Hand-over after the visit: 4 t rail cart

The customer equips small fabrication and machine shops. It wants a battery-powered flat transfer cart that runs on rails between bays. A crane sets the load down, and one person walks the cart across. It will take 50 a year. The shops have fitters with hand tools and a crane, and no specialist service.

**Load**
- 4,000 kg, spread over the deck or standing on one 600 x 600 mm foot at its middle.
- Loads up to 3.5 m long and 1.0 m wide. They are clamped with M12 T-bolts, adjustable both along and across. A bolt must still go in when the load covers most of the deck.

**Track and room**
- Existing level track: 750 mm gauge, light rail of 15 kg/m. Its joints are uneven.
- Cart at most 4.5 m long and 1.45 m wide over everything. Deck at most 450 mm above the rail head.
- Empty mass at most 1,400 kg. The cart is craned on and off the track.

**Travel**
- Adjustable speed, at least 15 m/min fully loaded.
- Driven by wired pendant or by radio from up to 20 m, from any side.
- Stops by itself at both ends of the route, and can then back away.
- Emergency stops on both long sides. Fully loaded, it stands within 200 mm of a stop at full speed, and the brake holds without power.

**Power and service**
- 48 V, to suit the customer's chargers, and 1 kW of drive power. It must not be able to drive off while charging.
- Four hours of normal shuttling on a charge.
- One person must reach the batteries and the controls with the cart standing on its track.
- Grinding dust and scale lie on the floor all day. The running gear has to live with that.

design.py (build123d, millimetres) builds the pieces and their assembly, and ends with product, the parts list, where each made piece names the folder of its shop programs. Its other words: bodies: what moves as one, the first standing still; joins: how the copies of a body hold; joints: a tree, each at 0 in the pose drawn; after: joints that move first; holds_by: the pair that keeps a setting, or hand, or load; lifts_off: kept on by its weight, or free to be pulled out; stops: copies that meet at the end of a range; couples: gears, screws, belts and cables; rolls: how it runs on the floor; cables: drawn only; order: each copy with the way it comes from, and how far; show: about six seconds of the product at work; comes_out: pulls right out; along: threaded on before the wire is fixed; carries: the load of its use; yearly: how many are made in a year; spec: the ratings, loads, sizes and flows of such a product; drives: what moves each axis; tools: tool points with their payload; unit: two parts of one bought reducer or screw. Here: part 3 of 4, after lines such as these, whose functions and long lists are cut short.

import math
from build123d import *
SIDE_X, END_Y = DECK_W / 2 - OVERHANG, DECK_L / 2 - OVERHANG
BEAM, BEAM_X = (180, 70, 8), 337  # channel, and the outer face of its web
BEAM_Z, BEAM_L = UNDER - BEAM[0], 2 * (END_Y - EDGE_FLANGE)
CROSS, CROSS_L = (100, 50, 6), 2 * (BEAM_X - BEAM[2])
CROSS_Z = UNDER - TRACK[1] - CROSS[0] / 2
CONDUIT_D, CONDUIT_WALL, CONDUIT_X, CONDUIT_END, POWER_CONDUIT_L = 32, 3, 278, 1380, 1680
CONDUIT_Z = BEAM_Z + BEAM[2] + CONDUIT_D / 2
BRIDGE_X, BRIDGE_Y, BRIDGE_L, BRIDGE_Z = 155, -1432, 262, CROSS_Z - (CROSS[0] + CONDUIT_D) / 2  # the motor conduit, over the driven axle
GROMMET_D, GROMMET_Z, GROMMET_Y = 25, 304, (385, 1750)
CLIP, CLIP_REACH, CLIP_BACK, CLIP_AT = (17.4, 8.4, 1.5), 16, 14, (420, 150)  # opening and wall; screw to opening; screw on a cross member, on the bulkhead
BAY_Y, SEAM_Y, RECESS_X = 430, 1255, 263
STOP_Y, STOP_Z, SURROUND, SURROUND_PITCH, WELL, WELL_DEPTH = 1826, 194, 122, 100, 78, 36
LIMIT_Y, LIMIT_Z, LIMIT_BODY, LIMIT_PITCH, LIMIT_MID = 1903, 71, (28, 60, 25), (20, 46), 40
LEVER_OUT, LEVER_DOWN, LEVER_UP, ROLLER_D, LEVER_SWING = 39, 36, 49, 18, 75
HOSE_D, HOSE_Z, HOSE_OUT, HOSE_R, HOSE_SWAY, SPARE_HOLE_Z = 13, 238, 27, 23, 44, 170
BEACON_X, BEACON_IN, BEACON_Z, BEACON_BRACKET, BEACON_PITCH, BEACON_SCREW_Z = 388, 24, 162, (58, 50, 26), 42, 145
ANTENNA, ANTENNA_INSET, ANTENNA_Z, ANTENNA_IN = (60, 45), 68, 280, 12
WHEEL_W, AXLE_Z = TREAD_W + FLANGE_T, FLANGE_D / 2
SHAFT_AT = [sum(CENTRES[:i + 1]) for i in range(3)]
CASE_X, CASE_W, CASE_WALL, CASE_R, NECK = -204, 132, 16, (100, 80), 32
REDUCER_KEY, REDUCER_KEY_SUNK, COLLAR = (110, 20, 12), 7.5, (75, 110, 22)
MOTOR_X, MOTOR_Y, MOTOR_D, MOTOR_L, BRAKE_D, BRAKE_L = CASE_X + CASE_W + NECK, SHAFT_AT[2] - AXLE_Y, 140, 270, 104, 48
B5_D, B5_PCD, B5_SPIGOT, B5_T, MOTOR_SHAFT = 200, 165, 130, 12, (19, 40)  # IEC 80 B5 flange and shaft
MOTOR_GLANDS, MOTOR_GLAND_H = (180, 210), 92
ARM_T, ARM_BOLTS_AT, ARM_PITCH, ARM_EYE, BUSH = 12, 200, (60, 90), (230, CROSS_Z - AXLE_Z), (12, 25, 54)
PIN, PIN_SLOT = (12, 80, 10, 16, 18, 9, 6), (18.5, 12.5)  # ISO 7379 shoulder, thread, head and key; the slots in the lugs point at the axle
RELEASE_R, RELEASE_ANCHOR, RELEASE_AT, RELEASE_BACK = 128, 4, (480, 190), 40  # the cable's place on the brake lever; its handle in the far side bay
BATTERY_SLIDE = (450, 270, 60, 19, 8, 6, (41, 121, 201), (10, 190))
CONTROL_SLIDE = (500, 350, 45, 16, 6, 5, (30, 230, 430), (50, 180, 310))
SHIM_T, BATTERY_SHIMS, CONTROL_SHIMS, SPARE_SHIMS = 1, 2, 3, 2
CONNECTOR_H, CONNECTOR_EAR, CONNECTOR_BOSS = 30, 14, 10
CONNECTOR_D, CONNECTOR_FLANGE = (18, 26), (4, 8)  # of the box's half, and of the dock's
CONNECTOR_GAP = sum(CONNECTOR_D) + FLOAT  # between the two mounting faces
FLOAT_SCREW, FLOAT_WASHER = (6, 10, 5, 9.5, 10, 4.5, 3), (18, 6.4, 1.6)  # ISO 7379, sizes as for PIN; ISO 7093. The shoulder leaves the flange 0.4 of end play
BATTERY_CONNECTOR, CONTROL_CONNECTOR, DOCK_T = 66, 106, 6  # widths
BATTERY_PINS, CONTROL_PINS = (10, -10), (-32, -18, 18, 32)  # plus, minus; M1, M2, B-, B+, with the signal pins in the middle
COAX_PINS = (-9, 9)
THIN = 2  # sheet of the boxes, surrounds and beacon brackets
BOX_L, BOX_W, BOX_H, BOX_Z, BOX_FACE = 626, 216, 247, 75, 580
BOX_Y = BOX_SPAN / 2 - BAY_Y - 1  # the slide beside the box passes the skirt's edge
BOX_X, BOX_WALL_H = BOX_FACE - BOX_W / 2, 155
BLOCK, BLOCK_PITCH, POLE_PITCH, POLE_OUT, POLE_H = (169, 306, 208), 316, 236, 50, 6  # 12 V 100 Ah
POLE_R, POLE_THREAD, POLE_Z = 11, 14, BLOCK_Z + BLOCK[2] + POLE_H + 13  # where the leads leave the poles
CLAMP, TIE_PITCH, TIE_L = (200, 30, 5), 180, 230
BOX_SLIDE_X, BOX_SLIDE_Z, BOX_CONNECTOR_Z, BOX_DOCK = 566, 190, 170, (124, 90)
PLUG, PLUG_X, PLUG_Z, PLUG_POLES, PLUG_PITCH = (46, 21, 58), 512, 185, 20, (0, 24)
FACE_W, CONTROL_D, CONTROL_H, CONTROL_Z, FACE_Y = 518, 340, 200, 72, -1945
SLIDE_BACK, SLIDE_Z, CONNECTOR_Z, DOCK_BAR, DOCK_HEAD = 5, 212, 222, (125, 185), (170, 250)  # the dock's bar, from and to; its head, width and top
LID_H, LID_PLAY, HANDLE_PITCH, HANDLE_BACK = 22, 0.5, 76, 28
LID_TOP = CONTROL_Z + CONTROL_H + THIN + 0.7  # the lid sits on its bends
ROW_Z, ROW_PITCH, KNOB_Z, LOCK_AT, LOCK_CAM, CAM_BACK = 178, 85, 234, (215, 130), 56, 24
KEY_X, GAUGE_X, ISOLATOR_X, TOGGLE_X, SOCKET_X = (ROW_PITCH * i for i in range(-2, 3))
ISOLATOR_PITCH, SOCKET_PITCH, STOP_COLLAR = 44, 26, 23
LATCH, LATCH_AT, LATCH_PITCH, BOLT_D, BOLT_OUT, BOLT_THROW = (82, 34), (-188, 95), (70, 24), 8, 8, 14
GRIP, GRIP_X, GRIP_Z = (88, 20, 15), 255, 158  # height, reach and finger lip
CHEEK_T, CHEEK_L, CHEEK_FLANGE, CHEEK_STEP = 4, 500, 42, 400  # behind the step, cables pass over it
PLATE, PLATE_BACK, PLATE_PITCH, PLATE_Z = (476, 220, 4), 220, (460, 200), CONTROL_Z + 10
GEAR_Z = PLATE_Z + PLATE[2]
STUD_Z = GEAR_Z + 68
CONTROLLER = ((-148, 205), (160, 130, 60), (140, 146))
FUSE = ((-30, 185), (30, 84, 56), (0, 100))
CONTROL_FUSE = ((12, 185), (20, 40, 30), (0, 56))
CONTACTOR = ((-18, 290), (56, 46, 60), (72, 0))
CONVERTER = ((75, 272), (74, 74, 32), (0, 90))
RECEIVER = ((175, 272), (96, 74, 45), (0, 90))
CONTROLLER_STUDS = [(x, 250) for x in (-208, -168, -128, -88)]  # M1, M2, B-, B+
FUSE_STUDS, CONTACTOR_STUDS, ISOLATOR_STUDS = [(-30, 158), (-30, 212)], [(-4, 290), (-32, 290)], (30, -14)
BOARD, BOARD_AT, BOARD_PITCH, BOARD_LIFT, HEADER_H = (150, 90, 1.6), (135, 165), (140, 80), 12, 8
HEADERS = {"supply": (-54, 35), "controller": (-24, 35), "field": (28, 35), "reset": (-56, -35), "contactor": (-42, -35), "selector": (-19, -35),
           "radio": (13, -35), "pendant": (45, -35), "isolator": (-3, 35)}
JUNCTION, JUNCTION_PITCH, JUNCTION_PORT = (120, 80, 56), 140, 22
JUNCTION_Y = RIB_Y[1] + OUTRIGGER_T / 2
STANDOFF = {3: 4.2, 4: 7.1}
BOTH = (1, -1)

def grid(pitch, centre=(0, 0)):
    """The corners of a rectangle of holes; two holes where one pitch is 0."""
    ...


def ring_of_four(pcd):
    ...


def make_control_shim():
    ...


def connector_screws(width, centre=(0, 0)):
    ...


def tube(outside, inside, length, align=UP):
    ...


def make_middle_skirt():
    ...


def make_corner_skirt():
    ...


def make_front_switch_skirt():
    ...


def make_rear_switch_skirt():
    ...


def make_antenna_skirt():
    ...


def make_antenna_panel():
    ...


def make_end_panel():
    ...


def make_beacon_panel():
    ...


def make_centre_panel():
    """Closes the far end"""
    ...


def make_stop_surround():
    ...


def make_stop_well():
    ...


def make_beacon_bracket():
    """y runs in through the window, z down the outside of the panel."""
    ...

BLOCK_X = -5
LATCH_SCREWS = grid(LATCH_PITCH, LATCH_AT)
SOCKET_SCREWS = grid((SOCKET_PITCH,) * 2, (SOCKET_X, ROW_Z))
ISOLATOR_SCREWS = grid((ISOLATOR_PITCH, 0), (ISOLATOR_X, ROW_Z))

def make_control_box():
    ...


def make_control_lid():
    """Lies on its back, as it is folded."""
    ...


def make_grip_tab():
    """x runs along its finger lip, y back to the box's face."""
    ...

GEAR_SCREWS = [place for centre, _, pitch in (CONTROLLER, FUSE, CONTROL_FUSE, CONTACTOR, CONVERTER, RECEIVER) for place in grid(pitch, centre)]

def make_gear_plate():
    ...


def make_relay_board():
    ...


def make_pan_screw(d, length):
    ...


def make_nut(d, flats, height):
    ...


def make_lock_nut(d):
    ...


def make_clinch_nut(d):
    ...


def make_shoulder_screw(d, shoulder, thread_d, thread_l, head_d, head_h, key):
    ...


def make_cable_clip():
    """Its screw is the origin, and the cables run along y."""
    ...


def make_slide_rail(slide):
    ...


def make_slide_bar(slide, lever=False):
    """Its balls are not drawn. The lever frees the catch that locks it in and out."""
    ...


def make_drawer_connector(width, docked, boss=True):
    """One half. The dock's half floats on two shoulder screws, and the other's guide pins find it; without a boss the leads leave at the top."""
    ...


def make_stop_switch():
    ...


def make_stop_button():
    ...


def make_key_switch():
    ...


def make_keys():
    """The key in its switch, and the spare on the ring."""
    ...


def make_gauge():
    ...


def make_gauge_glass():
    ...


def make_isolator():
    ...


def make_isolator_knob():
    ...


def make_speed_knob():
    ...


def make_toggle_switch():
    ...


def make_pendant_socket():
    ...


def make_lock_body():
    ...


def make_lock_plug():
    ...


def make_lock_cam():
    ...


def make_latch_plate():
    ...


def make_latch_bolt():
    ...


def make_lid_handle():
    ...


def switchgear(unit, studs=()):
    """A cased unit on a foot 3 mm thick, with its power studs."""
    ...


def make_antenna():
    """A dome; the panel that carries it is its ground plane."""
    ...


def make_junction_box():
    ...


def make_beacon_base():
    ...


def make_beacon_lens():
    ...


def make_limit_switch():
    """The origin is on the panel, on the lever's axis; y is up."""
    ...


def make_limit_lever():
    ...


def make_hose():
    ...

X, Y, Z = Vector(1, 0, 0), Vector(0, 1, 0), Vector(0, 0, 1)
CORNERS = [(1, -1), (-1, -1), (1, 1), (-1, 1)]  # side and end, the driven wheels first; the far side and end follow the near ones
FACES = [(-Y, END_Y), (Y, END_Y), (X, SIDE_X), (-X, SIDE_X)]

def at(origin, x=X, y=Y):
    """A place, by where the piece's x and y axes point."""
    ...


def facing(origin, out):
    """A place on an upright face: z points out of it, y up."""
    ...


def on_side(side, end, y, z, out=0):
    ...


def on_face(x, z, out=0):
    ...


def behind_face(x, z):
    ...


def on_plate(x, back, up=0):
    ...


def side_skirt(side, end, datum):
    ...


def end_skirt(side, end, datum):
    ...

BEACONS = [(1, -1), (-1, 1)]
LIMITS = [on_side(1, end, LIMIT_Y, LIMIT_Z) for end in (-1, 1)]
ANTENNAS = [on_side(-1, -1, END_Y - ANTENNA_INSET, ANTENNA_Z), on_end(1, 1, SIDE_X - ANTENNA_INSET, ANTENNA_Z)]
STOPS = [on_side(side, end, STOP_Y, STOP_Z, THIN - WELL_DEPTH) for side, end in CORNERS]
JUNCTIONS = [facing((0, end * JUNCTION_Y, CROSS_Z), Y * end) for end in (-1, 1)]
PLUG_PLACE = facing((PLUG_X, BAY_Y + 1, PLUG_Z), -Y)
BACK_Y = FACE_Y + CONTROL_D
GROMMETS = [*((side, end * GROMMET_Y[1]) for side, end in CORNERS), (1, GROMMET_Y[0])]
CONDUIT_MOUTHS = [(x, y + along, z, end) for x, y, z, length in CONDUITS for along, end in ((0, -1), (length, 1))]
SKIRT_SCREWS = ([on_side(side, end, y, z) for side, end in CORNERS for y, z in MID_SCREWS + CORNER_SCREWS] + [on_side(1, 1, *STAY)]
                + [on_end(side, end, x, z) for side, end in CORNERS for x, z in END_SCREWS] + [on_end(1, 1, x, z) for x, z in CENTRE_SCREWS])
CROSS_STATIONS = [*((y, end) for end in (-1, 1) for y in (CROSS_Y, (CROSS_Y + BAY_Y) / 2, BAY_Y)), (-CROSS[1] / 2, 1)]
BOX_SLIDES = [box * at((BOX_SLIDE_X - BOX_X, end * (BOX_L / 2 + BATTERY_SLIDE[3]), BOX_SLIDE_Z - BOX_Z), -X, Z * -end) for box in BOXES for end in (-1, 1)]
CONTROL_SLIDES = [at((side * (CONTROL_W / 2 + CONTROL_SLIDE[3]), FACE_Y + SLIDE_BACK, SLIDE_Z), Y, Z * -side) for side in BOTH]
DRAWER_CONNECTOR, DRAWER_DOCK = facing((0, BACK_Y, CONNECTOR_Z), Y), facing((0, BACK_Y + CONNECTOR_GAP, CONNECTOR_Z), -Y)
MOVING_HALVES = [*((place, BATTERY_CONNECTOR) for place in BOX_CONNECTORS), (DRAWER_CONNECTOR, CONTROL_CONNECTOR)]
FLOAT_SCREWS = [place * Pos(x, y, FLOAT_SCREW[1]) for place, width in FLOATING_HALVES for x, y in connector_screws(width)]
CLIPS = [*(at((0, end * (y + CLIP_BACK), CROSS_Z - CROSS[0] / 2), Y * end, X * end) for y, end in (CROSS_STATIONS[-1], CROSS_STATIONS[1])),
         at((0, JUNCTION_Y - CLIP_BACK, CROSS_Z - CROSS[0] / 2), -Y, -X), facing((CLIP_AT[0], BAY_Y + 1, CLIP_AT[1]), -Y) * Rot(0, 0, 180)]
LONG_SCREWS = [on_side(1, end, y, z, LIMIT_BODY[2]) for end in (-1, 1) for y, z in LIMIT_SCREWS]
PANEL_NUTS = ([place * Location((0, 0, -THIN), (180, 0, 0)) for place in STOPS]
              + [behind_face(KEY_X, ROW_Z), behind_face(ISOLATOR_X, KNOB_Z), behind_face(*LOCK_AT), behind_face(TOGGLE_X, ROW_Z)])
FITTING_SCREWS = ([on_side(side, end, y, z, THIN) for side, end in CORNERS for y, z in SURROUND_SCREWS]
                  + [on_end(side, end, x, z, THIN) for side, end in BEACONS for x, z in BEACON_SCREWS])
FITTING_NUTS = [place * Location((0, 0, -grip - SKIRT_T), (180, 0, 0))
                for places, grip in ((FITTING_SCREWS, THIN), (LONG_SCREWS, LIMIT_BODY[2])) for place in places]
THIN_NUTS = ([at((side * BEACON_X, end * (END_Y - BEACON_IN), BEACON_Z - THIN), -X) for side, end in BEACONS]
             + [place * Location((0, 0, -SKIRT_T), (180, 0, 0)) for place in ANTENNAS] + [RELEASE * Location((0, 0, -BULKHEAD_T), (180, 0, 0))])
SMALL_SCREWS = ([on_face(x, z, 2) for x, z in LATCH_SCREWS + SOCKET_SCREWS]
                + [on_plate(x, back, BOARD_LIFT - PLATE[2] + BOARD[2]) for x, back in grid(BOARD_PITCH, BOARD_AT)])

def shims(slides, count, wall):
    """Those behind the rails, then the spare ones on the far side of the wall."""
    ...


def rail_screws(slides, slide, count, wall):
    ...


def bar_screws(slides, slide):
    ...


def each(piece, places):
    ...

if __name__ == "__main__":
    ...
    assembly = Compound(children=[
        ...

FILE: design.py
        *each(make_pan_screw(4, 30), [PLUG_PLACE * Pos(x, y, PLUG[1]) for x, y in grid(PLUG_PITCH, (0, PLUG[2] / 2))]),  # Socket screw
        *each(make_junction_box(), JUNCTIONS),  # Junction box
        *each(make_cable_clip(), CLIPS),  # Cable clip
        *each(make_pan_screw(4, 8), [place * Pos(0, 0, CLIP[2]) for place in CLIPS]),  # Clip screw

        Pos(0, FACE_Y + CONTROL_D / 2, CONTROL_Z) * make_control_box(),  # Control box-1
        *each(make_grip_tab(), [at((side * GRIP_X, FACE_Y - GRIP[1], GRIP_Z), X * -side, Y) for side in BOTH]),  # Grip tab
        *each(make_clinch_nut(3), [behind_face(x, z) for x, z in LATCH_SCREWS + SOCKET_SCREWS]),  # Face nut
        *each(tube(STANDOFF[4], 4, PLATE_Z - CONTROL_Z), [Pos(x, FACE_Y + back, CONTROL_Z) for x, back in grid(PLATE_PITCH, (0, PLATE_BACK))]),  # Plate standoff
        on_plate(0, PLATE_BACK, -PLATE[2]) * make_gear_plate(),  # Gear plate-1
        *each(tube(STANDOFF[3], 3, BOARD_LIFT), [on_plate(x, back, -PLATE[2]) for x, back in grid(BOARD_PITCH, BOARD_AT)]),  # Board standoff
        on_plate(*BOARD_AT, BOARD_LIFT - PLATE[2]) * make_relay_board(),  # Relay board-1
        on_plate(*CONTROLLER[0]) * switchgear(CONTROLLER, CONTROLLER_STUDS),  # Motor controller-1
        on_plate(*FUSE[0]) * switchgear(FUSE, FUSE_STUDS),  # Main fuse-1
        on_plate(*CONTROL_FUSE[0]) * switchgear(CONTROL_FUSE),  # Control fuse-1
        on_plate(*CONTACTOR[0]) * switchgear(CONTACTOR, CONTACTOR_STUDS),  # Contactor-1
        on_plate(*CONVERTER[0]) * switchgear(CONVERTER),  # Converter-1
        on_plate(*RECEIVER[0]) * switchgear(RECEIVER),  # Radio receiver-1
        on_face(KEY_X, ROW_Z) * make_key_switch(),  # Key switch-1
        on_face(KEY_X, ROW_Z) * make_keys(),  # Keys-1
        on_face(GAUGE_X, ROW_Z) * make_gauge(),  # Battery gauge-1
        on_face(GAUGE_X, ROW_Z) * make_gauge_glass(),  # Gauge glass-1
        behind_face(GAUGE_X, ROW_Z) * tube(62, 52, 8),  # Gauge ring-1
        on_face(ISOLATOR_X, ROW_Z) * make_isolator(),  # Isolator-1
        on_face(ISOLATOR_X, ROW_Z) * make_isolator_knob(),  # Isolator knob-1
        on_face(ISOLATOR_X, KNOB_Z) * make_speed_knob(),  # Speed knob-1
        on_face(TOGGLE_X, ROW_Z) * make_toggle_switch(),  # Toggle switch-1
        on_face(SOCKET_X, ROW_Z) * make_pendant_socket(),  # Pendant socket-1
        on_face(*LOCK_AT) * make_lock_body(),  # Lock body-1
        on_face(*LOCK_AT) * make_lock_plug(),  # Lock plug-1
        on_face(*LOCK_AT, -CAM_BACK) * Rot(0, 0, 90) * make_lock_cam(),  # Lock cam-1
        on_face(*LATCH_AT) * make_latch_plate(),  # Latch plate-1
        on_face(*LATCH_AT) * make_latch_bolt(),  # Latch bolt-1
        *each(make_slide_rail(CONTROL_SLIDE), CONTROL_SLIDES),  # Control slide rail
        *each(make_slide_bar(CONTROL_SLIDE), CONTROL_SLIDES),  # Control slide bar
        *each(make_control_shim(), shims(CONTROL_SLIDES, CONTROL_SHIMS, CHEEK_T)),  # Control shim
        *each(make_pan_screw(5, 14), rail_screws(CONTROL_SLIDES, CONTROL_SLIDE, CONTROL_SHIMS, CHEEK_T)),  # Control rail screw
        *each(make_pan_screw(5, 10), bar_screws(CONTROL_SLIDES, CONTROL_SLIDE)),  # Control bar screw
        DRAWER_CONNECTOR * make_drawer_connector(CONTROL_CONNECTOR, False),  # Control box connector-1
        DRAWER_DOCK * make_drawer_connector(CONTROL_CONNECTOR, True),  # Control dock connector-1
        *each(make_clinch_nut(4), [place * Location((x, y, -THIN), (180, 0, 0)) for place, width in MOVING_HALVES for x, y in connector_screws(width)]),  # Connector nut
        *each(make_pan_screw(4, 10), [place * Pos(x, y, CONNECTOR_FLANGE[0]) for place, width in MOVING_HALVES for x, y in connector_screws(width)]),  # Connector screw
        *each(tube(*FLOAT_WASHER), [place * Pos(0, 0, -FLOAT_WASHER[2]) for place in FLOAT_SCREWS]),  # Float washer
        *each(make_shoulder_screw(*FLOAT_SCREW), FLOAT_SCREWS),  # Float screw
        at((0, FACE_Y + CONTROL_D / 2, LID_TOP), -X) * make_control_lid(),  # Control lid-1
        Pos(0, FACE_Y + HANDLE_BACK, LID_TOP) * make_lid_handle(),  # Lid handle-1

        *each(make_middle_skirt(), [side_skirt(side, end, BAY_Y) for side, end in CORNERS]),  # Middle skirt
        side_skirt(1, -1, SEAM_Y) * make_front_switch_skirt(),  # Front switch skirt-1
        side_skirt(1, 1, SEAM_Y) * make_rear_switch_skirt(),  # Rear switch skirt-1
        side_skirt(-1, -1, SEAM_Y) * make_antenna_skirt(),  # Antenna skirt-1
        side_skirt(-1, 1, SEAM_Y) * make_corner_skirt(),  # Corner skirt-1
        *each(make_beacon_panel(), [end_skirt(side, end, RECESS_X) for side, end in BEACONS]),  # Beacon panel
        end_skirt(-1, -1, RECESS_X) * make_end_panel(),  # End panel-1
        end_skirt(1, 1, RECESS_X) * make_antenna_panel(),  # Antenna panel-1
        *each(make_antenna(), ANTENNAS),  # Antenna
        end_skirt(1, 1, 0) * make_centre_panel(),  # Centre panel-1
        *each(make_pan_screw(6, 12), SKIRT_SCREWS),  # Skirt screw
        *each(make_stop_surround(), [on_side(side, end, STOP_Y, STOP_Z) for side, end in CORNERS]),  # Stop surround
        *each(make_stop_well(), [place * Pos(0, 0, -THIN) for place in STOPS]),  # Stop well
        *each(make_stop_switch(), STOPS),  # Stop switch
        *each(make_stop_button(), STOPS),  # Stop button
        *each(make_beacon_bracket(), [at((side * BEACON_X, end * (END_Y + THIN), BEACON_Z), X * end, Y * -end) for side, end in BEACONS]),  # Beacon bracket
        *each(make_beacon_base(), [Pos(side * BEACON_X, end * (END_Y - BEACON_IN), BEACON_Z) for side, end in BEACONS]),  # Beacon base
        *each(make_beacon_lens(), [Pos(side * BEACON_X, end * (END_Y - BEACON_IN), BEACON_Z) for side, end in BEACONS]),  # Beacon lens
        *each(make_limit_switch(), LIMITS),  # Limit switch
        *each(make_limit_lever(), LIMITS),  # Limit lever
        *each(tube(ROLLER_D, 6, 7), [place * Pos(0, -LEVER_DOWN, LEVER_OUT + 3.5) for place in LIMITS]),  # Limit roller
        *each(make_hose(), [at((SIDE_X, end * LIMIT_Y, HOSE_Z), X, Z) for end in (-1, 1)]),  # Switch conduit

        *each(make_nut(22, 27, 4), PANEL_NUTS),  # Panel nut
        *each(make_nut(12, 18, 6), THIN_NUTS),  # Thin nut
        *each(make_pan_screw(4, 12), FITTING_SCREWS),  # Fitting screw
        *each(make_pan_screw(4, 35), LONG_SCREWS),  # Long screw
        *each(make_lock_nut(4), FITTING_NUTS),  # Fitting nut
        *each(make_pan_screw(4, 8), [*(on_plate(x, back, 3) for x, back in GEAR_SCREWS), *(on_plate(x, back) for x, back in grid(PLATE_PITCH, (0, PLATE_BACK)))]),  # Plate screw
        *each(make_pan_screw(4, 8), [at((x, FACE_Y + HANDLE_BACK, LID_TOP - THIN), -X) for x, _ in grid((HANDLE_PITCH, 0))]),  # Lid screw
        facing((LOCK_AT[0], FACE_Y + CAM_BACK + 1.5, LOCK_AT[1]), Y) * make_pan_screw(4, 10),  # Cam screw-1
        *each(make_pan_screw(3, 6), SMALL_SCREWS),  # Small screw
        *each(make_pan_screw(5, 10), [*(on_face(x, z) for x, z in ISOLATOR_SCREWS), *(place * Pos(x, y, 3) for place in JUNCTIONS for x, y in grid((JUNCTION_PITCH, 0)))]),  # Mounting screw
    ])


# ================================================================ pieces

YELLOW, GREY, BLUE, STEEL = "#f5c211 paint", "#4a5157 paint", "#2f74b8 paint", "zinc steel"
S235, S355, DC01 = "mild steel S235", "structural steel S355", "steel DC01"


def made(material, finish, *names):
    return {name: {"folder": name.lower().replace(" ", "_"), "material": material, "finish": finish} for name in names}


def bought(name, finish, grams, material="steel", *threads, **words):
    return {"bought": name, "finish": finish, "material": material, "grams": grams, **({"threads": list(threads)} if threads else {}), **words}


def thread(male, d, pitch, start, end, x=0, y=0):
    return {"male": male, "d": d, "pitch": pitch, "from": [x, y, start], "to": [x, y, end]}


def slide_threads(slide, bar):
    _, _, _, thick, web, d, in_rail, in_bar = slide
    return [thread(False, d, {5: 0.8, 6: 1}[d], *((thick, web + 0.5) if bar else (0, web)), back) for back in (in_bar if bar else in_rail)]


REDUCER = "shaft-mounted helical reducer, three stages, 60:1, hollow shaft 75, IEC 80 B5 input"
BRAKE_MOTOR = "brushed DC traction motor 48 V 1 kW 1500 rpm, suppressed by brush capacitors, with thermal switch 130 C and spring-applied brake 24 V 8 N m"
HEAVY_SLIDE = "heavy-duty ball slide 450 x 60 x 19, travel 270, 120 kg a pair, with end stops, locking in and out"
LIGHT_SLIDE = "ball slide 500 x 45 x 16, travel 350, 50 kg a pair, with end stops and a detent at each end"
TWO_POLES = "floating blind-mate drawer connector, 2 x 125 A"
ALL_POLES = "floating blind-mate drawer connector, 4 x 75 A, 12 x 5 A and two coaxial contacts"
INBOARD, OUTBOARD = "spherical roller bearing 22213", "spherical roller bearing 21311"
LIMIT = "limit switch 24 V 5 A, adjustable roller lever, spring return"
STOP, BEACON = "emergency stop button 22 mm, 40 mm head, normally closed, 24 V 3 A", "flashing beacon with sounder 24 V 3 W"
ISOLATOR = "emergency battery isolator switch 48 V 125 A, with early-break auxiliary contact 5 A"
KEY_SWITCH, GAUGE = "key switch off-on-start, 22 mm, 48 V 5 A", "battery gauge 48 V, 52 mm"
LOCK, LATCH_BOLT, BATTERY_PLUG = "quarter-turn cam lock 22 mm with detent", "barrel bolt 8 mm with friction spring", "keyed two-pole battery connector 120 A"

PIECES = {
    **made(S355, YELLOW, "Deck", "Long beam", "Beam doubler", "Long track", "Cross track", "Cross member", "End cross member", "End edge beam", "Side edge beam"),
    **made(S235, YELLOW, "Torque lug", "Power conduit", "Signal conduit", "Motor conduit", "Bracket shelf", "Bracket cheek"),
    **made(S235, YELLOW, "Middle skirt", "Front switch skirt", "Rear switch skirt", "Corner skirt", "Beacon panel", "End panel", "Centre panel",
           "Antenna skirt", "Antenna panel"),
    **made(S235, GREY, "Outrigger", "Housing pad", "Bulkhead", "Plug bulkhead", "Release bulkhead", "Corner post", "Skirt post", "Skirt tab", "Seam post",
           "Lock cheek", "Bolt cheek", "Lid keeper", "Control dock", "Battery dock", "Torque arm", "Seal cover", "Blind cover"),
    **made(S355, GREY, "Wheel beam", "Lifting eye", "Pad gusset", "Pad bearer"),
    **made(DC01, GREY, "Battery box", "Control box", "Control lid", "Grip tab"),
    **made(DC01, BLUE, "Stop surround", "Stop well", "Beacon bracket"),
    **made(S235, STEEL, "Battery clamp"),
    **made("galvanised steel DX51D", STEEL, "Gear plate", "Battery shim", "Control shim"),
    **made("steel C45", "blackened steel", "Driven axle", "Idle axle", "Inner spacer", "Outer spacer", "End plate"),
    **made("alloy steel 42CrMo4", "blackened steel", "Wheel"),
    **made("ductile iron", GREY, "Bearing housing"),
    **made("FR4", "green plastic", "Relay board"),
    **{name: {"bought": size, "finish": STEEL} for name, size in {
        "Cover bolt": "ISO4017 M8x25", "End bolt": "ISO4017 M12x30", "Foot bolt": "ISO4017 M16x45", "Socket screw": "ISO7045 M4x30",
        "Drive bolt": "ISO4017 M10x25", "Housing dowel": "ISO2338 10x20", "Lock nut": "ISO7040 M10", "Set screw": "ISO4026 M12x16",
        "Battery box nut": "CLINCH M6", "Tie rod": f"ROD M6x{TIE_L}", "Tie nut": "ISO7040 M6", "Battery rail bolt": "ISO4017 M6x16",
        "Battery bar screw": "ISO7045 M6x10", "Control rail screw": "ISO7045 M5x14", "Control bar screw": "ISO7045 M5x10",
        "Connector nut": "CLINCH M4", "Connector screw": "ISO7045 M4x10", "Clip screw": "ISO7045 M4x8",
        "Face nut": "CLINCH M3", "Cheek nut": "CLINCH M6", "Plate standoff": "STANDOFF M4x10", "Board standoff": "STANDOFF M3x12",
        "Long screw": "ISO7045 M4x35", "Fitting screw": "ISO7045 M4x12", "Fitting nut": "ISO10511 M4",
        "Plate screw": "ISO7045 M4x8", "Lid screw": "ISO7045 M4x8",
        "Cam screw": "ISO7045 M4x10", "Small screw": "ISO7045 M3x6", "Mounting screw": "ISO7045 M5x10", "Thin nut": "ISO4035 M12x1"}.items()},
    "Skirt screw": {"bought": "ISO7045 M6x12", "finish": "copper"},
    "End washer": bought("wedge-lock washer pair DIN 25201 M12", STEEL, 3),
    "Foot washer": bought("wedge-lock washer pair DIN 25201 M16, large", STEEL, 12),
    "Torque pin": bought("shoulder screw ISO 7379 12 x 80, M10", "blackened steel", 96, "steel", thread(True, PIN[2], 1.5, -PIN[1], -PIN[1] - PIN[3])),
    "Float screw": bought("shoulder screw ISO 7379 6 x 10, M5", "blackened steel", 6, "steel",
                          thread(True, FLOAT_SCREW[2], 0.8, -FLOAT_SCREW[1], -FLOAT_SCREW[1] - FLOAT_SCREW[3])),
    "Float washer": bought("large washer ISO 7093 6.4 x 18 x 1.6", STEEL, 3),
    "Locating ring": bought("shim ring DIN 988 100 x 120 x 2", "steel", 54),
    "Release handle": bought("T-handle pull cable for the brake's hand release, M12 x 1 mount, spring return", "#d8323a plastic", 90, "steel",
                             thread(True, 12, 1, 0, -18)),
    "Battery slide rail": bought(HEAVY_SLIDE, "blackened steel", 1950, "steel", *slide_threads(BATTERY_SLIDE, False)),
    "Battery slide bar": bought(HEAVY_SLIDE, "blackened steel", 1650, "steel", *slide_threads(BATTERY_SLIDE, True)),
    "Control slide rail": bought(LIGHT_SLIDE, STEEL, 1200, "steel", *slide_threads(CONTROL_SLIDE, False)),
    "Control slide bar": bought(LIGHT_SLIDE, STEEL, 1300, "steel", *slide_threads(CONTROL_SLIDE, True)),
    "Battery box connector": bought(TWO_POLES, "black plastic", 110, "PBT-GF30"), "Battery dock connector": bought(TWO_POLES, "black plastic", 140, "PBT-GF30"),
    "Control box connector": bought(ALL_POLES, "black plastic", 180, "PBT-GF30"), "Control dock connector": bought(ALL_POLES, "black plastic", 220, "PBT-GF30"),
    "Cable clip": bought("clip for two 8 mm cables", "black plastic", 2, "PA6"),
    "Panel nut": bought("panel nut M22 x 1", STEEL, 8, "steel", thread(False, 22, 1, 0, 4)),
    "Grommet": bought("rubber grommet 25 x 19 for 8 mm plate", "black rubber", 3, "rubber EPDM"),
    "Conduit bush": bought("push-in edge grommet for 32 mm conduit", "black rubber", 4, "rubber EPDM"),
    "Wheel key": bought("parallel key DIN 6885 A 18 x 11 x 70", "steel", 102),
    "Reducer key": bought("parallel key DIN 6885 A 20 x 12 x 110", "steel", 199),
    "Housing seal": bought("shaft seal DIN 3760 A 75 x 95 x 10", "black rubber", 35, "rubber NBR"),
    "Cover seal": bought("shaft seal DIN 3760 A 75 x 90 x 10", "black rubber", 26, "rubber NBR"),
    "Grease nipple": bought("grease nipple DIN 71412 A M6", STEEL, 3, "steel", thread(True, 6, 1, 0, -5.5)),
    "Inboard inner ring": bought(INBOARD, "steel", 1000), "Inboard outer ring": bought(INBOARD, "steel", 550),
    "Outboard inner ring": bought(OUTBOARD, "steel", 1150), "Outboard outer ring": bought(OUTBOARD, "steel", 510),
    "Reducer case": bought(REDUCER, "#2b5c9c paint", 22000, "cast iron",
                           *[thread(False, 10, 1.5, CASE_W + NECK, CASE_W + NECK - B5_T - 2, SHAFT_AT[2] + x, y) for x, y in ring_of_four(B5_PCD)],
                           *[thread(False, 10, 1.5, 0, CASE_WALL - 1, x, y) for x, y in grid(ARM_PITCH, (ARM_BOLTS_AT, 0))]),
    "Output gear": bought(REDUCER, "steel", 7600), "Slow countershaft": bought(REDUCER, "steel", 3000),
    "Fast countershaft": bought(REDUCER, "steel", 2000), "Input pinion": bought(REDUCER, "steel", 650),
    "Set collar": bought("set collar DIN 705 A 75", "blackened steel", 860, "steel",
                         {"male": False, "d": 12, "pitch": 1.75, "from": [COLLAR[1] / 2, 0, COLLAR[2] / 2], "to": [COLLAR[0] / 2, 0, COLLAR[2] / 2]}),
    "Motor stator": bought(BRAKE_MOTOR, "#2b5c9c paint", 15500), "Motor rotor": bought(BRAKE_MOTOR, "copper", 9500),
    "Brake magnet": bought(BRAKE_MOTOR, "blackened steel", 1900), "Brake disc": bought(BRAKE_MOTOR, "steel", 200),
    "Rubber bush": bought("bonded rubber bush 12 x 25 x 54, steel sleeves", "black rubber", 85, "rubber NR"),
    "Battery": bought("sealed lead-acid battery 12 V 100 Ah", "#2c2f33 plastic", 29000, "ABS",
                      *[thread(False, 8, 1.25, BLOCK[2] + POLE_H, BLOCK[2] + POLE_H - POLE_THREAD, x, y) for x, y in grid((0, POLE_PITCH), (POLE_OUT, 0))]),
    "Battery fuse": bought("pole-mounted fuse 58 V 100 A with insulating cap, M8", "red plastic", 70, "PBT-GF30", thread(True, 8, 1.25, 0, -10)),
    "Pole bolt": bought("insulated pole bolt M8 with spring washer", "black plastic", 22, "steel", thread(True, 8, 1.25, 0, -10)),
    "Foam pad": bought("self-adhesive foam pad 150 x 170 x 14", "black rubber", 45, "foam"),
    "Battery socket": bought(BATTERY_PLUG, "#6b7279 plastic", 70, "PC"), "Battery plug": bought(BATTERY_PLUG, "#6b7279 plastic", 70, "PC"),
    "Junction box": bought("junction box with terminals and glands, 24 V 6 A", "light grey plastic", 320, "PC"),
    "Motor controller": bought("DC motor controller 48 V 100 A, reversing, with ramps, current limit, key input with precharge, "
                               "and supervised 100 V open-drain drivers for contactor and brake", "aluminium", 1700, "aluminium"),
    "Main fuse": bought("fuse 80 V 63 A in its holder", "black plastic", 180, "PBT-GF30"),
    "Control fuse": bought("fuse 80 V 5 A in its holder", "black plastic", 30, "PBT-GF30"),
    "Contactor": bought("DC contactor 48 V 100 A, coil 24 V 8 W", "black plastic", 400, "PBT-GF30"),
    "Converter": bought("DC-DC converter 48 V to 24 V 5 A, fused", "aluminium", 300, "aluminium"),
    "Radio receiver": bought("radio remote receiver 24 V 3 W, with two antenna inputs and two stop contacts", "orange plastic", 350, "ABS"),
    "Antenna": bought("low-profile dome antenna 433 MHz, panel mount M12", "black plastic", 90, "brass", thread(True, 12, 1, 0, -ANTENNA_IN)),
    "Key switch": bought(KEY_SWITCH, "chrome", 70, "brass", thread(True, 22, 1, 0, -14)), "Keys": bought(KEY_SWITCH, "chrome", 14, "brass"),
    "Battery gauge": bought(GAUGE, "black plastic", 70, "ABS", thread(True, 52, 1.5, 0, -20)), "Gauge glass": bought(GAUGE, "clear", 5, "PC"),
    "Gauge ring": bought("clamp ring M52 x 1.5", "black plastic", 8, "PA6", thread(False, 52, 1.5, 0, 8)),
    "Isolator": bought(ISOLATOR, "black plastic", 380, "PBT-GF30", thread(True, 6, 1, 26, 18),
                       *[thread(False, 5, 0.8, -THIN, -THIN - 12, x) for x, _ in grid((ISOLATOR_PITCH, 0))]),
    "Isolator knob": bought("mushroom knob 40 mm, M6", "#d8323a plastic", 20, "PA6", thread(False, 6, 1, 18, 28)),
    "Speed knob": bought("potentiometer 5 k with knob, 22 mm", "black plastic", 40, "PA6", thread(True, 22, 1, 0, -14)),
    "Toggle switch": bought("toggle switch 22 mm, two poles, on-off-on, 24 V 5 A", "chrome", 60, "brass", thread(True, 22, 1, 0, -14)),
    "Pendant socket": bought("keyed flange socket, 6 pins, 5 A", "chrome", 45, "zinc"),
    "Lock body": bought(LOCK, "black plastic", 45, "zinc", thread(True, 22, 1, 0, 2 - CAM_BACK)),
    "Lock plug": bought(LOCK, "chrome", 35, "zinc", thread(False, 4, 0.7, -1.5 - CAM_BACK, 11.5 - CAM_BACK)),
    "Lock cam": bought("lock cam 56 mm, square 6", STEEL, 25),
    "Latch plate": bought(LATCH_BOLT, "chrome", 55, "stainless steel 304"), "Latch bolt": bought(LATCH_BOLT, "chrome", 45, "stainless steel 304"),
    "Lid handle": bought("bar handle 76 mm", "aluminium", 15, "aluminium", *[thread(False, 4, 0.7, 0, 10, x) for x, _ in grid((HANDLE_PITCH, 0))]),
    "Stop switch": bought(STOP, "black plastic", 45, "PA6", thread(True, 22, 1, 0, -14)), "Stop button": bought(STOP, "#d8323a plastic", 12, "PA6"),
    "Beacon base": bought(BEACON, "white plastic", 30, "ABS", thread(True, 12, 1, 0, -12)), "Beacon lens": bought(BEACON, "#9c1620 plastic", 10, "PC"),
    "Limit switch": bought(LIMIT, "#4b4f54 paint", 130, "zinc"), "Limit lever": bought(LIMIT, STEEL, 35),
    "Limit roller": bought(LIMIT, "black plastic", 3, "PA6"),
    "Switch conduit": bought("flexible cable conduit 13 mm", "black plastic", 8, "PA6", flexible=True),
}


def copies(name, *numbers):
    return [f"{name}-{n}" for n in numbers]


def span(name, count, block=0):
    """count copies in a row; block says which such row."""
    return copies(name, *range(block * count + 1, (block + 1) * count + 1))


def first(*names):
    return [f"{name}-1" for name in names]


# ================================================================ what moves as one, and what is joined

def turning(k):
    return [f"{name}-{k + 1}" for name in ("Wheel", "Wheel key", "Inboard inner ring", "Outboard inner ring", "Inner spacer",
                                           "Outer spacer", "End plate", "End washer", "End bolt")]


def in_battery_box(i):
    counts = {"Battery box": 1, "Battery box nut": 4, "Battery": 2, "Foam pad": 1, "Battery fuse": 1, "Pole bolt": 3, "Tie rod": 4, "Battery clamp": 2, "Tie nut": 4,
              "Battery slide bar": 2, "Battery bar screw": 4, "Battery box connector": 1, "Connector nut": 2, "Connector screw": 2}
    return [copy for name, count in counts.items() for copy in span(name, count, i)]


BATTERY_BOXES = ("near battery box", "far battery box")
DRAWER = [*first("Control box", "Gear plate", "Relay board", "Motor controller", "Main fuse", "Control fuse", "Contactor", "Converter"),
          *first("Radio receiver", "Key switch", "Keys", "Battery gauge", "Gauge glass", "Gauge ring", "Isolator", "Isolator knob", "Speed knob"),
          *first("Toggle switch", "Pendant socket", "Lock body", "Latch plate"), *span("Grip tab", 2), *span("Control slide bar", 2),
          *span("Control bar screw", 6), "Control box connector-1", *span("Connector nut", 2, 2), *span("Connector screw", 2, 2),
          *span("Face nut", 8), *span("Plate standoff", 4), *span("Board standoff", 4), *span("Panel nut", 4, 1),
          *span("Plate screw", 18), *span("Small screw", 12), *span("Mounting screw", 2)]
BODIES = {
    "frame": first("Deck"),
    "driven wheelset": [*first("Driven axle", "Reducer key", "Output gear", "Set collar", "Set screw"), *turning(0), *turning(1)],
    "idle wheelset": ["Idle axle-1", *turning(2), *turning(3)],
    "slow countershaft": first("Slow countershaft"),
    "fast countershaft": first("Fast countershaft"),
    "rotor": first("Motor rotor", "Input pinion", "Brake disc"),
    "front lever": ["Limit lever-1", "Limit roller-1"],
    "rear lever": ["Limit lever-2", "Limit roller-2"],
    **{name: in_battery_box(i) for i, name in enumerate(BATTERY_BOXES)},
    "control box": DRAWER,
    "lid": [*first("Control lid", "Lid handle"), *span("Lid screw", 2)],
    "bolt": first("Latch bolt"),
    "lock cam": first("Lock plug", "Lock cam", "Cam screw"),
}


def joined(how, base, *others):
    return [[other, base, how] for other in others]

def corner_joins(k):
    side, end = CORNERS[k]
    beam, edge, axle_ = f"Long beam-{k % 2 + 1}", f"Side edge beam-{k % 2 + 1}", "Driven axle-1" if end < 0 else "Idle axle-1"
    bulkheads = [span("Bulkhead", 2), ["Release bulkhead-1"], ["Plug bulkhead-1"], span("Bulkhead", 2, 1)][k]
    ribs = [*span("Outrigger", 2, k), *bulkheads, f"Lifting eye-{k + 1}"]
    return [*joined("weld", beam, *ribs, f"Housing pad-{2 * k + 1}"), *joined("weld", "Deck-1", *ribs),
            *joined("weld", beam, *span("Pad gusset", 2, k), f"Pad bearer-{k + 1}"),
            *joined("weld", f"Pad bearer-{k + 1}", *ribs[:2], f"Housing pad-{2 * k + 1}"),  # to the pad by a single-bevel weld, ground flush
            *joined("weld", f"Wheel beam-{k + 1}", *ribs[:2], f"Housing pad-{2 * k + 2}"),
            *joined("weld", edge, *ribs, *span("Skirt post", 2, k), *(f"{name}-{k + 1}" for name in ("Corner post", "Skirt tab", "Seam post"))),
            *joined("weld", f"Stop surround-{k + 1}", f"Stop well-{k + 1}"),
            *joined("weld", f"{'End' if k < 2 else 'Side'} edge beam-{k % 2 + 1}", f"Bracket shelf-{k + 1}", *span("Bracket cheek", 2, k)),
            *joined("weld", f"Bracket shelf-{k + 1}", *span("Bracket cheek", 2, k)),
            *joined("press", axle_, *(f"{name}-{k + 1}" for name in ("Wheel", "Inboard inner ring", "Outboard inner ring"))),
            *joined("press", f"Seal cover-{k + 1}", f"Cover seal-{k + 1}"),
            *([f"{part}-{h}", f"{seat}-{h}", "press"] for h in (2 * k + 1, 2 * k + 2)
              for part, seat in (("Housing seal", "Bearing housing"), ("Housing dowel", "Housing pad")))]


CROSS_MEMBERS = [*span("Cross member", 7), *span("End cross member", 2)]
# All welds are MAG, stitched along the deck and the conduits. Screws and rods without a locking nut or washer are set with medium threadlocker.
JOINS = [
    *joined("weld", "Deck-1", "Long track-1", *(copy for name in ("Cross track", "Long beam", "End edge beam", "Side edge beam") for copy in span(name, 2))),
    *joined("weld", "Long track-1", *CROSS_MEMBERS, *span("End edge beam", 2), *span("Cross track", 2)),
    *([f"Cross track-{n}", f"{beam}-{n}", "weld"] for n in (1, 2) for beam in ("Long beam", "Beam doubler", "Side edge beam")),
    *joined("weld", "Cross member-7", *span("Cross track", 2)),
    *joined("weld", "Motor conduit-1", "Cross member-1", "End cross member-1"),
    *joined("weld", "Long beam-1", *CROSS_MEMBERS, "Power conduit-1", "Beam doubler-1", "Battery dock-1", "Lock cheek-1"),
    *joined("weld", "Long beam-2", *CROSS_MEMBERS, "Signal conduit-1", "Beam doubler-2", "Battery dock-2", "Bolt cheek-1"),
    *joined("weld", "Cross member-1", *span("Torque lug", 2)),
    *joined("weld", "End edge beam-1", *span("Side edge beam", 2), "Lock cheek-1", "Bolt cheek-1"),
    *joined("weld", "End edge beam-2", *span("Side edge beam", 2), *copies("Seam post", 5, 6)),
    *joined("weld", "Side edge beam-1", "Skirt post-9"),
    *joined("weld", "Lock cheek-1", "Lid keeper-1", "Control dock-1"), *joined("weld", "Bolt cheek-1", "Lid keeper-2", "Control dock-1"),
    *joined("weld", "Control box-1", *span("Grip tab", 2)),
    *(join for k in range(4) for join in corner_joins(k)),
    *(join for i, name in enumerate(("Power", "Signal", "Motor")) for join in joined("press", f"{name} conduit-1", *span("Conduit bush", 2, i))),
    *joined("press", "Lock cheek-1", *span("Cheek nut", 2)), *joined("press", "Bolt cheek-1", *span("Cheek nut", 2, 1)),
    *joined("press", "Torque arm-1", "Rubber bush-1"),
    # The tie rods' nuts are pressed in from below, so that the rods draw them against the floor.
    *(join for i in (0, 1) for join in joined("press", f"Battery box-{i + 1}", *span("Battery box nut", 4, i), *span("Connector nut", 2, i))),
    *([f"Foam pad-{n}", f"Battery-{2 * n - 1}", "glue"] for n in (1, 2)),  # self-adhesive
    *joined("press", "Control box-1", *span("Face nut", 8), *span("Connector nut", 2, 2), *span("Plate standoff", 4)),
    *joined("press", "Gear plate-1", *span("Board standoff", 4)),
    *([f"Switch conduit-{n}", f"Limit switch-{n}", "crimp"] for n in (1, 2)),  # the switch's gland squeezes the conduit
]


# ================================================================ order of assembly

def put(what, way=None, travel=30, **words):
    return {"put": what if isinstance(what, list) else [what], **({"from": list(way), "travel": travel} if way is not None else {}), **words}


def group(name, steps, way, travel):
    return [{"group": name, "steps": steps}, put(f"@{name}", way, travel)]


def frame_steps():
    """Welded on the deck, which lies on its face; the long beams get their gussets first. After the last weld the pads are faced and reamed,
    and the posts are drilled and tapped to suit their panels."""
    sides = list(enumerate(BOTH))
    beam = lambda i, side: [put(f"Long beam-{i + 1}"), put([*span("Pad gusset", 2, i), *span("Pad gusset", 2, i + 2)], X * -side, 70)]
    ribs = [*span("Outrigger", 8), *span("Bulkhead", 4), "Plug bulkhead-1", "Release bulkhead-1", *span("Lifting eye", 4)]
    return [put("Deck-1"), put("Long track-1", -Z, 60), put(span("Cross track", 2), -Z, 60), put(CROSS_MEMBERS, -Z, 130),
            put(span("Torque lug", 2), Y, 40), *(step for i, side in sides for step in group(f"long beam {i + 1}", beam(i, side), X * side, 330)),
            put("Power conduit-1", -X, 60), put("Signal conduit-1", X, 60),
            put(span("Beam doubler", 2), -Z, 150), put(ribs, -Z, 200), put(span("Pad bearer", 4), -Z, 80),
            put(span("Wheel beam", 4), -Z, 200), put(span("Housing pad", 8), -Z),
            put("Motor conduit-1", -Z, 60), put(span("Battery dock", 2), -Z), put("End edge beam-1", -Y, 60), put("End edge beam-2", Y, 60),
            *(put(f"Side edge beam-{i + 1}", X * side, 60) for i, side in sides),
            *(put(what, out, 60) for k, (out, _) in enumerate(FACES) for what in (f"Bracket shelf-{k + 1}", span("Bracket cheek", 2, k))),
            put([*span("Corner post", 4), *span("Skirt post", 9), *span("Skirt tab", 4), *span("Seam post", 6)], -Z, 120),
            *(step for i, name in enumerate(("Lock cheek", "Bolt cheek"))
              for step in group(name.lower(), [put(f"{name}-1"), put(span("Cheek nut", 2, i), Y)], -Z, 120)),
            put("Lid keeper-1", -X, 40), put("Lid keeper-2", X, 40), put("Control dock-1", -Z, 190), put(span("Housing dowel", 8), -Z),
            *(put(f"Grommet-{n}", X * -side, 14) for n, (side, _) in enumerate(GROMMETS, 1)),
            *(put(f"Conduit bush-{i + 1}", path=[[0, end * 16, 0], [-x / 4, 0, 0], [0, 0, -260]]) for i, (x, _, _, end) in enumerate(CONDUIT_MOUTHS))]


def axle_end_steps(k):
    """Each spacer is pushed through its seal from the seal's back, and goes onto the axle with the housing."""
    out, n = X * CORNERS[k][0], k + 1
    housing = lambda h, kind, open_side: [put(f"Bearing housing-{h}"), put(f"Housing seal-{h}", open_side, 60), put(f"{kind} spacer-{n}", open_side, 60)]
    ring = lambda i: [put(f"Locating ring-{k + i}", out, 200)] if out.X > 0 else []
    return [*group(f"seal cover {n}", [put(f"Seal cover-{n}"), put(f"Cover seal-{n}", out), put(f"Grease nipple-{2 * k + 1}", -out)], out, 230),
            *ring(2), put([f"Inboard inner ring-{n}", f"Inboard outer ring-{n}"], out, 200), *ring(1),
            *group(f"inner housing {n}", housing(2 * k + 1, "Inner", -out), out, 200),
            put(span("Cover bolt", 4, 2 * k), -out, 28),
            put(f"Wheel key-{n}", Y), put(f"Wheel-{n}", out, 150),
            *group(f"outer housing {n}", housing(2 * k + 2, "Outer", out), out, 60), put([f"Outboard inner ring-{n}", f"Outboard outer ring-{n}"], out, 50),
            put(f"End plate-{n}", out), put(f"End washer-{n}", out), put(f"End bolt-{n}", out, 40), put(f"Blind cover-{n}", out),
            put(span("Cover bolt", 4, 2 * k + 1), out), put(f"Grease nipple-{2 * k + 2}", out)]


def running_gear_steps():
    driven = [put("Driven axle-1"), put("Reducer key-1", Y), put(first("Reducer case", "Output gear", "Slow countershaft",
                                                                       "Fast countershaft", "Input pinion"), -X, 430),
              put("Set collar-1", -X, 290), put("Set screw-1", -Y), put(first("Motor stator", "Motor rotor", "Brake magnet", "Brake disc"), X, 60),
              put(span("Drive bolt", 4), X),
              *group("torque arm", [put("Torque arm-1"), put("Rubber bush-1", X, 40)], -X, 30), put(span("Drive bolt", 4, 1), -X),
              *axle_end_steps(0), *axle_end_steps(1)]
    return [*group("driven wheelset", driven, -Z, 360),
            *group("idle wheelset", [put("Idle axle-1"), *axle_end_steps(2), *axle_end_steps(3)], -Z, 300),
            put(span("Foot washer", 16), -Z), put(span("Foot bolt", 16), -Z, 60), put("Torque pin-1", path=[[100, 0, 0], [0, 160, 0], [0, 0, -330]]),
            put("Lock nut-1", path=[[-21, 0, 0], [0, 160, 0], [60, 0, 0], [0, 0, -330]])]


def dock_steps():
    return [step for i, (name, out) in enumerate((("Battery dock connector-1", X), ("Battery dock connector-2", -X), ("Control dock connector-1", -Y)))
            for step in (put(name, out), put(span("Float washer", 2, i), out), put(span("Float screw", 2, i), out))]


def slide_steps(kind, n, inward, screws):
    """A slide is screwed to its box on the bench."""
    return [put([f"{kind} slide rail-{n}", f"{kind} slide bar-{n}"], -inward), put(span(f"{kind} bar screw", screws, n - 1), inward)]


def spare_shim_steps(kind, n, behind, outward):
    """For slide n; behind is the number of that kind's shims that lie behind the rails."""
    return [put(f"{kind} shim-{behind + (n - 1) * SPARE_SHIMS + i + 1}", outward, 20) for i in range(SPARE_SHIMS)]


def battery_steps(i):
    out, along = X * BOTH[i], Y * BOTH[i]
    ends = ((2 * i + 1, along), (2 * i + 2, -along))
    box = [put(f"Battery box-{i + 1}"), put(span("Battery box nut", 4, i), -Z), put(span("Connector nut", 2, i), out),
           put(f"Battery box connector-{i + 1}", -out), put(span("Connector screw", 2, i), -out),
           *(step for n, inward in ends for step in slide_steps("Battery", n, inward, len(BATTERY_SLIDE[7]))),
           put(span("Tie rod", 4, i), Z), put(f"Battery-{2 * i + 1}", Z, 260),
           put(f"Foam pad-{i + 1}", -along), put(f"Battery-{2 * i + 2}", Z, 260), put(span("Battery clamp", 2, i), Z), put(span("Tie nut", 4, i), Z),
           put([f"Battery fuse-{i + 1}", *span("Pole bolt", 3, i)], Z)]
    return [*group(f"battery box {i + 1}", box, out, 490), *(put(shim, out, 260) for shim in span("Battery shim", 2 * BATTERY_SHIMS, i)),
            *(step for n, inward in ends for step in spare_shim_steps("Battery", n, len(BOX_SLIDES) * BATTERY_SHIMS, -inward)),
            *(put(span("Battery rail bolt", 3, n - 1), -inward) for n, inward in ends)]


def control_box_steps():
    plate = [put("Gear plate-1"), put(span("Board standoff", 4), -Z),
             put(first("Motor controller", "Main fuse", "Control fuse", "Contactor", "Converter", "Radio receiver", "Relay board"), Z),
             put(span("Plate screw", 14), Z), put(span("Small screw", 4, 2), Z)]
    lid = [put("Control lid-1"), put("Lid handle-1", Z), put(span("Lid screw", 2), -Z)]
    box = [put("Control box-1"), put(span("Grip tab", 2), -Y), put(span("Face nut", 8), Y), put(span("Plate standoff", 4), -Z),
           put(span("Connector nut", 2, 2), -Y), *(step for n, side in enumerate(BOTH, 1) for step in slide_steps("Control", n, X * -side, len(CONTROL_SLIDE[7]))),
           *group("gear plate", plate, Z, 210), put(copies("Plate screw", 15, 16, 17, 18), Z), put("Isolator-1", Y),
           put(span("Mounting screw", 2), -Y), put("Isolator knob-1", -Y),
           put("Toggle switch-1", -Y, 35), put(first("Key switch", "Keys"), -Y, 55),
           put(first("Battery gauge", "Gauge glass"), -Y, 50), put("Gauge ring-1", Y, 45),
           put(first("Speed knob", "Pendant socket"), -Y, 45), put(span("Small screw", 4, 1), -Y), put(first("Lock body", "Lock plug"), -Y),
           put(span("Panel nut", 4, 1), Y, 50), put("Lock cam-1", Y, 15), put("Cam screw-1", Y, 15),
           put("Control box connector-1", Y), put(span("Connector screw", 2, 2), Y), *group("lid", lid, Z, 30)]
    return [*group("control box", box, -Y, 570), *(put(shim, -Y, 500) for shim in span("Control shim", 2 * CONTROL_SHIMS)),
            *(step for n, side in enumerate(BOTH, 1) for step in spare_shim_steps("Control", n, len(CONTROL_SLIDES) * CONTROL_SHIMS, X * side)),
            *(put(span("Control rail screw", 3, i), X * side) for i, side in enumerate(BOTH)),
            put(first("Latch plate", "Latch bolt"), path=[[BOLT_THROW, 0, 0], [0, -20, 0], [0, 0, -60]]),
            put(span("Small screw", 4), -Y)]


def antenna_steps(n, out):
    return [put(f"Antenna-{n}", out), put(f"Thin nut-{n + 2}", -out, 15)]


def corner_skirt_steps(k):
    (side, end), n = CORNERS[k], k + 1
    out = X * side
    stop = [put(f"Stop surround-{n}"), put(f"Stop well-{n}", -out), put([f"Stop switch-{n}", f"Stop button-{n}"], out, 85), put(f"Panel nut-{n}", -out, 45)]
    skirt = ["Front switch skirt-1", "Antenna skirt-1", "Rear switch skirt-1", "Corner skirt-1"][k]
    fitted = [put(skirt), *group(f"stop {n}", stop, out, 85), put(span("Fitting screw", 4, k), out), put(span("Fitting nut", 4, k), -out)]
    if skirt == "Antenna skirt-1":
        fitted += antenna_steps(1, out)
    if side > 0:
        i = k // 2
        fitted += [put([f"Limit {part}-{i + 1}" for part in ("switch", "lever", "roller")], out), put(span("Long screw", 4, i), out, 40),
                   put(span("Fitting nut", 4, 5 + i), -out), put(f"Switch conduit-{i + 1}", in_place="threaded")]
    return [put(f"Middle skirt-{n}", out), *group(f"corner {n}", fitted, out, 85), put(span("Skirt screw", 10, k), out)]


def end_steps(i):
    out, n = Y * BEACONS[i][1], i + 1
    panel_ = [put(f"Beacon panel-{n}"), put(f"Beacon bracket-{n}", out, 55), put(span("Fitting screw", 2, 8 + i), out),
              put(span("Fitting nut", 2, 8 + i), -out), put([f"Beacon base-{n}", f"Beacon lens-{n}"], Z), put(f"Thin nut-{n}", -Z)]
    beside = [put("End panel-1", out)]
    if i:
        beside = [*group("antenna", [put("Antenna panel-1"), *antenna_steps(2, out)], out, 30), put("Centre panel-1", out)]
    return [*group(f"beacon {n}", panel_, out, 55), *beside, put(copies("Skirt screw", *range(42 + 8 * i, 50 + 12 * i)), out)]


ORDER = [*frame_steps(), put("Junction box-1", -Y), put("Junction box-2", Y), put(copies("Mounting screw", 3, 4), -Y), put(copies("Mounting screw", 5, 6), Y),
         put("Battery socket-1", -Y), put(span("Socket screw", 2), -Y, 35), put("Battery plug-1", -Z), *dock_steps(),
         put("Release handle-1", Y, 45), put("Thin nut-5", -Y, 40), *running_gear_steps(),
         put(span("Cable clip", 3), -Z), put(span("Clip screw", 3), -Z), put("Cable clip-4", -Y), put("Clip screw-4", -Y),
         *battery_steps(0), *battery_steps(1), *control_box_steps(),
         *(step for k in range(4) for step in corner_skirt_steps(k)), put("Skirt screw-41", X), *end_steps(0), *end_steps(1)]


# ================================================================ cables

def lead(d, finish, corners, body="frame"):
    """A cable through corners, each rounded to 3.6 diameters. None runs from one body to another: the boxes plug in as they shut."""
    corners = [Vector(c) for c in corners]
    ways = [(b - a).normalized() for a, b in zip(corners, corners[1:])]
    points = [(corners[0], ways[0])]
    for corner, before, after in zip(corners[1:], ways, ways[1:]):
        back = 3.6 * d * math.tan(math.radians(before.get_angle(after)) / 2)
        points += [(corner - before * back, before), *([(corner + after * back, after)] if back > 0.01 else [])]
    points.append((corners[-1], ways[-1]))
    return {"d": d, "finish": finish, "through": [[body, list(p), list(w)] for p, w in points]}


def wire(finish, corners, d=None):
    return lead(d or WIRE, finish, corners, "control box")


def inside(x, back, z):
    return x, FACE_Y + back, z


def header(name):
    return inside(BOARD_AT[0] + HEADERS[name][0], BOARD_AT[1] + HEADERS[name][1], PLATE_Z + BOARD_LIFT + BOARD[2] + HEADER_H)


def top_of(unit, dx=0, dy=0):
    return inside(unit[0][0] + dx, unit[0][1] + dy, GEAR_Z + unit[1][2])


def link(a, b, finish):
    """A straight power lead between two studs in the control box."""
    a, b = Vector(inside(*a, STUD_Z)), Vector(inside(*b, STUD_Z))
    return wire(finish, [a + (b - a).normalized() * 6, b - (b - a).normalized() * 6], POWER)


def hop(a, b, top, finish="blue plastic"):
    return wire(finish, [a, (*a[:2], top), (*b[:2], top), b])


def from_face(x, z, depth, b, finish="blue plastic", aside=0):
    return wire(finish, [inside(x + aside, depth, z), inside(x + aside, depth + 22, z), (*b[:2], z), b])


def to_pin(x, back):
    """The last stretch of a lead in the control box, to the back of the connector."""
    return [inside(x, back, CONNECTOR_Z), inside(x, CONTROL_D - CONNECTOR_BOSS, CONNECTOR_Z)]


def from_stud(i, back):
    return [inside(*CONTROLLER_STUDS[i], STUD_Z + 6), inside(*CONTROLLER_STUDS[i], CONNECTOR_Z), *to_pin(CONTROL_PINS[i], back)]


def from_dock(x, lane):
    return [(x, BACK_Y + CONNECTOR_GAP + CONNECTOR_BOSS, CONNECTOR_Z), (x, lane, CONNECTOR_Z)]


def to_motor(i):
    """The two motor leads lie side by side in their conduit, under the brake's."""
    x, z, mouth = BRIDGE_X + (i - 0.5) * (POWER + 1), BRIDGE_Z - 3.5, BRIDGE_Y + BRIDGE_L
    gland = Vector(MOTOR_X + MOTOR_GLANDS[i], MOTOR_Y - 44, AXLE_Z + MOTOR_GLAND_H)
    return [*from_dock(CONTROL_PINS[i], LANES[i]), (x, LANES[i], z), (x, BRIDGE_Y, z), (x, mouth, z), (x, mouth + 18, z), gland - Y * 14, gland]


def to_plug(i):
    """The two battery leads lie one above the other in their conduit, and side by side in the clip on the bulkhead."""
    above, mouth, lane = (i - 0.5) * (POWER + 1), POWER_CONDUIT_L - CONDUIT_END, LANES[2 + i]
    z, pole_x, clip_x = CONDUIT_Z + above, PLUG_X + (i - 0.5) * PLUG_POLES, CLIP_AT[0] - CLIP_REACH - above
    low, high, wall = PLUG_Z - PLUG[2] - 40 - above, CLIP_AT[1] + 45 - above, BAY_Y + 1 - CLIP[1] / 2
    return [*from_dock(CONTROL_PINS[2 + i], lane), (BRIDGE_X + 20, lane, CONNECTOR_Z), (INBOARD_X, lane + 12, z), (CONDUIT_X, lane + 24, z),
            (CONDUIT_X, -CONDUIT_END, z), (CONDUIT_X, mouth, z), (CONDUIT_X, mouth + 40, z), (INBOARD_X - 2 * above, mouth + 70, z),
            (INBOARD_X - 2 * above, wall - 20, high), (clip_x, wall, high), (clip_x, wall, low), (pole_x, PLUG_Y, low), (pole_x, PLUG_Y, PLUG_Z - PLUG[2])]


def motor_terminal(aside):
    """On the side of the motor's terminal box that faces the brake."""
    return Vector(MOTOR_X + sum(MOTOR_GLANDS) / 2 + 35, MOTOR_Y + aside, AXLE_Z + MOTOR_GLAND_H + 4)


def to_brake():
    start, z, end = under_port(-1, 1), BRIDGE_Z + 6.5, motor_terminal(-12)
    return [start, (start.X, start.Y, z - 11), (BRIDGE_X - 40, BRIDGE_Y - 50, z + 2), (BRIDGE_X, BRIDGE_Y - 30, z), (BRIDGE_X, BRIDGE_Y, z),
            (BRIDGE_X, BRIDGE_Y + BRIDGE_L, z), (BRIDGE_X, BRIDGE_Y + BRIDGE_L + 30, z), (end.X + 40, end.Y - 50, z - 10), end + X * 40, end]


def to_box_connector(i, plus):
    """From an outer pole over the blocks and down behind the box."""
    side, end = BOTH[i], 1 if plus else -1
    start, x, y = pole(side, end * OUTER_POLE) - X * side * POLE_R, side * (BOX_X - BOX_W / 2 - 13), side * BATTERY_PINS[not plus]
    return lead(POWER, RED if plus else BLACK, [start, (side * OVER_BLOCKS_X, start.Y, POLE_Z), (side * OVER_BLOCKS_X, y + side * end * 55, POLE_Z), (x, y, POLE_Z),
                                                (x, y, BOX_CONNECTOR_Z + CONNECTOR_H / 2)], BATTERY_BOXES[i])


def from_box_dock(side, y, reach):
    x = BOX_X - BOX_W / 2 - CONNECTOR_GAP - CONNECTOR_BOSS
    return [(side * x, y, BOX_CONNECTOR_Z), (side * (x - reach), y, BOX_CONNECTOR_Z)]


def under_clip(i):
    """Along the middle cross member, from the far side to the near one."""
    y, z = CROSS_STATIONS[-1][0] + CLIP_BACK + CLIP_REACH + (i - 0.5) * (POWER + 0.6), CROSS_Z - (CROSS[0] + CLIP[1]) / 2
    return [(-CLIP_RUN, y, z), (CLIP_RUN, y, z)]


def to_socket(i):
    """Along the power conduit and out through the long beam's web."""
    z, x = GROMMET_Z + (i - 0.5) * (POWER + 0.6), PLUG_X + (i - 0.5) * PLUG_POLES
    return [(CONDUIT_X, 170, z), (CONDUIT_X, GROMMET_Y[0], z), (BEAM_X + 30, GROMMET_Y[0], z), (x, PLUG_Y, z), (x, PLUG_Y, PLUG_TOP)]


def to_release():
    """The sheath of the brake's release cable, through the clip under a cross member to its handle."""
    y, z, clip_y = MOTOR_Y + RELEASE_R, CROSS_Z - (CROSS[0] + CLIP[1]) / 2, -CROSS_STATIONS[1][0] - CLIP_BACK - CLIP_REACH
    x, back = -RELEASE_AT[0], -BAY_Y - 1 - RELEASE_BACK
    return [(MOTOR_X + MOTOR_L, y, AXLE_Z), (140, y, AXLE_Z), (50, clip_y, z), (-80, clip_y, z), (-280, clip_y + 100, RELEASE_AT[1]),
            (x, back - 120, RELEASE_AT[1]), (x, back, RELEASE_AT[1])]


def to_conduit(end):
    """From under a junction box to the mouth of the signal conduit."""
    x, y, _ = start = under_port(end, -1)
    return [start, (x, y, BEAM_Z + 8), (40 - INBOARD_X, y, BEAM_Z + 8), (-INBOARD_X, y, CONDUIT_Z), (-CONDUIT_X, y, CONDUIT_Z),
            (-CONDUIT_X, end * CONDUIT_END, CONDUIT_Z)]


def pole(side, y):
    return Vector(side * (BOX_X + BLOCK_X + POLE_OUT), side * (BOX_Y + y), POLE_Z)


def port(end, side, i):
    return Vector(side * (JUNCTION[0] / 2 + 4), end * (JUNCTION_Y + JUNCTION[2] - 14), CROSS_Z + i * JUNCTION_PORT)


def under_port(end, i):
    return Vector(i * 2 * JUNCTION_PORT, end * (JUNCTION_Y + JUNCTION[2] - 14), CROSS_Z - JUNCTION[1] / 2 - 4)


def through_web(side, y, z):
    return [(side * CHANNEL_X, y, z), (side * (BEAM_X + 10), y, z)]


def to_corner(side, end, i, onward):
    """From a junction box along the long beam and out through its web; i is the cable's place in the grommet."""
    start, y, z = port(end, side, i), end * GROMMET_Y[1], GROMMET_Z + i * (SIGNAL + 0.4)
    return lead(SIGNAL, "black rubber", [start, (side * CHANNEL_X, start.Y, start.Z), *through_web(side, y, z), *onward(y, z)])


def from_receiver(i):
    """An antenna lead, over the power leads to its coaxial contact."""
    start, x, z = top_of(RECEIVER, 30, 20 + 8 * i), COAX_PINS[i], CONNECTOR_Z + 18
    return [start, (*start[:2], z), (x, start[1], z), *to_pin(x, CONTROL_D - 22)]


def from_coax_pin(i):
    """Up behind the dock, clear of the motor leads."""
    return [*from_dock(COAX_PINS[i], COAX_LANES[i]), (COAX_PINS[i], COAX_LANES[i], COAX_Z)]
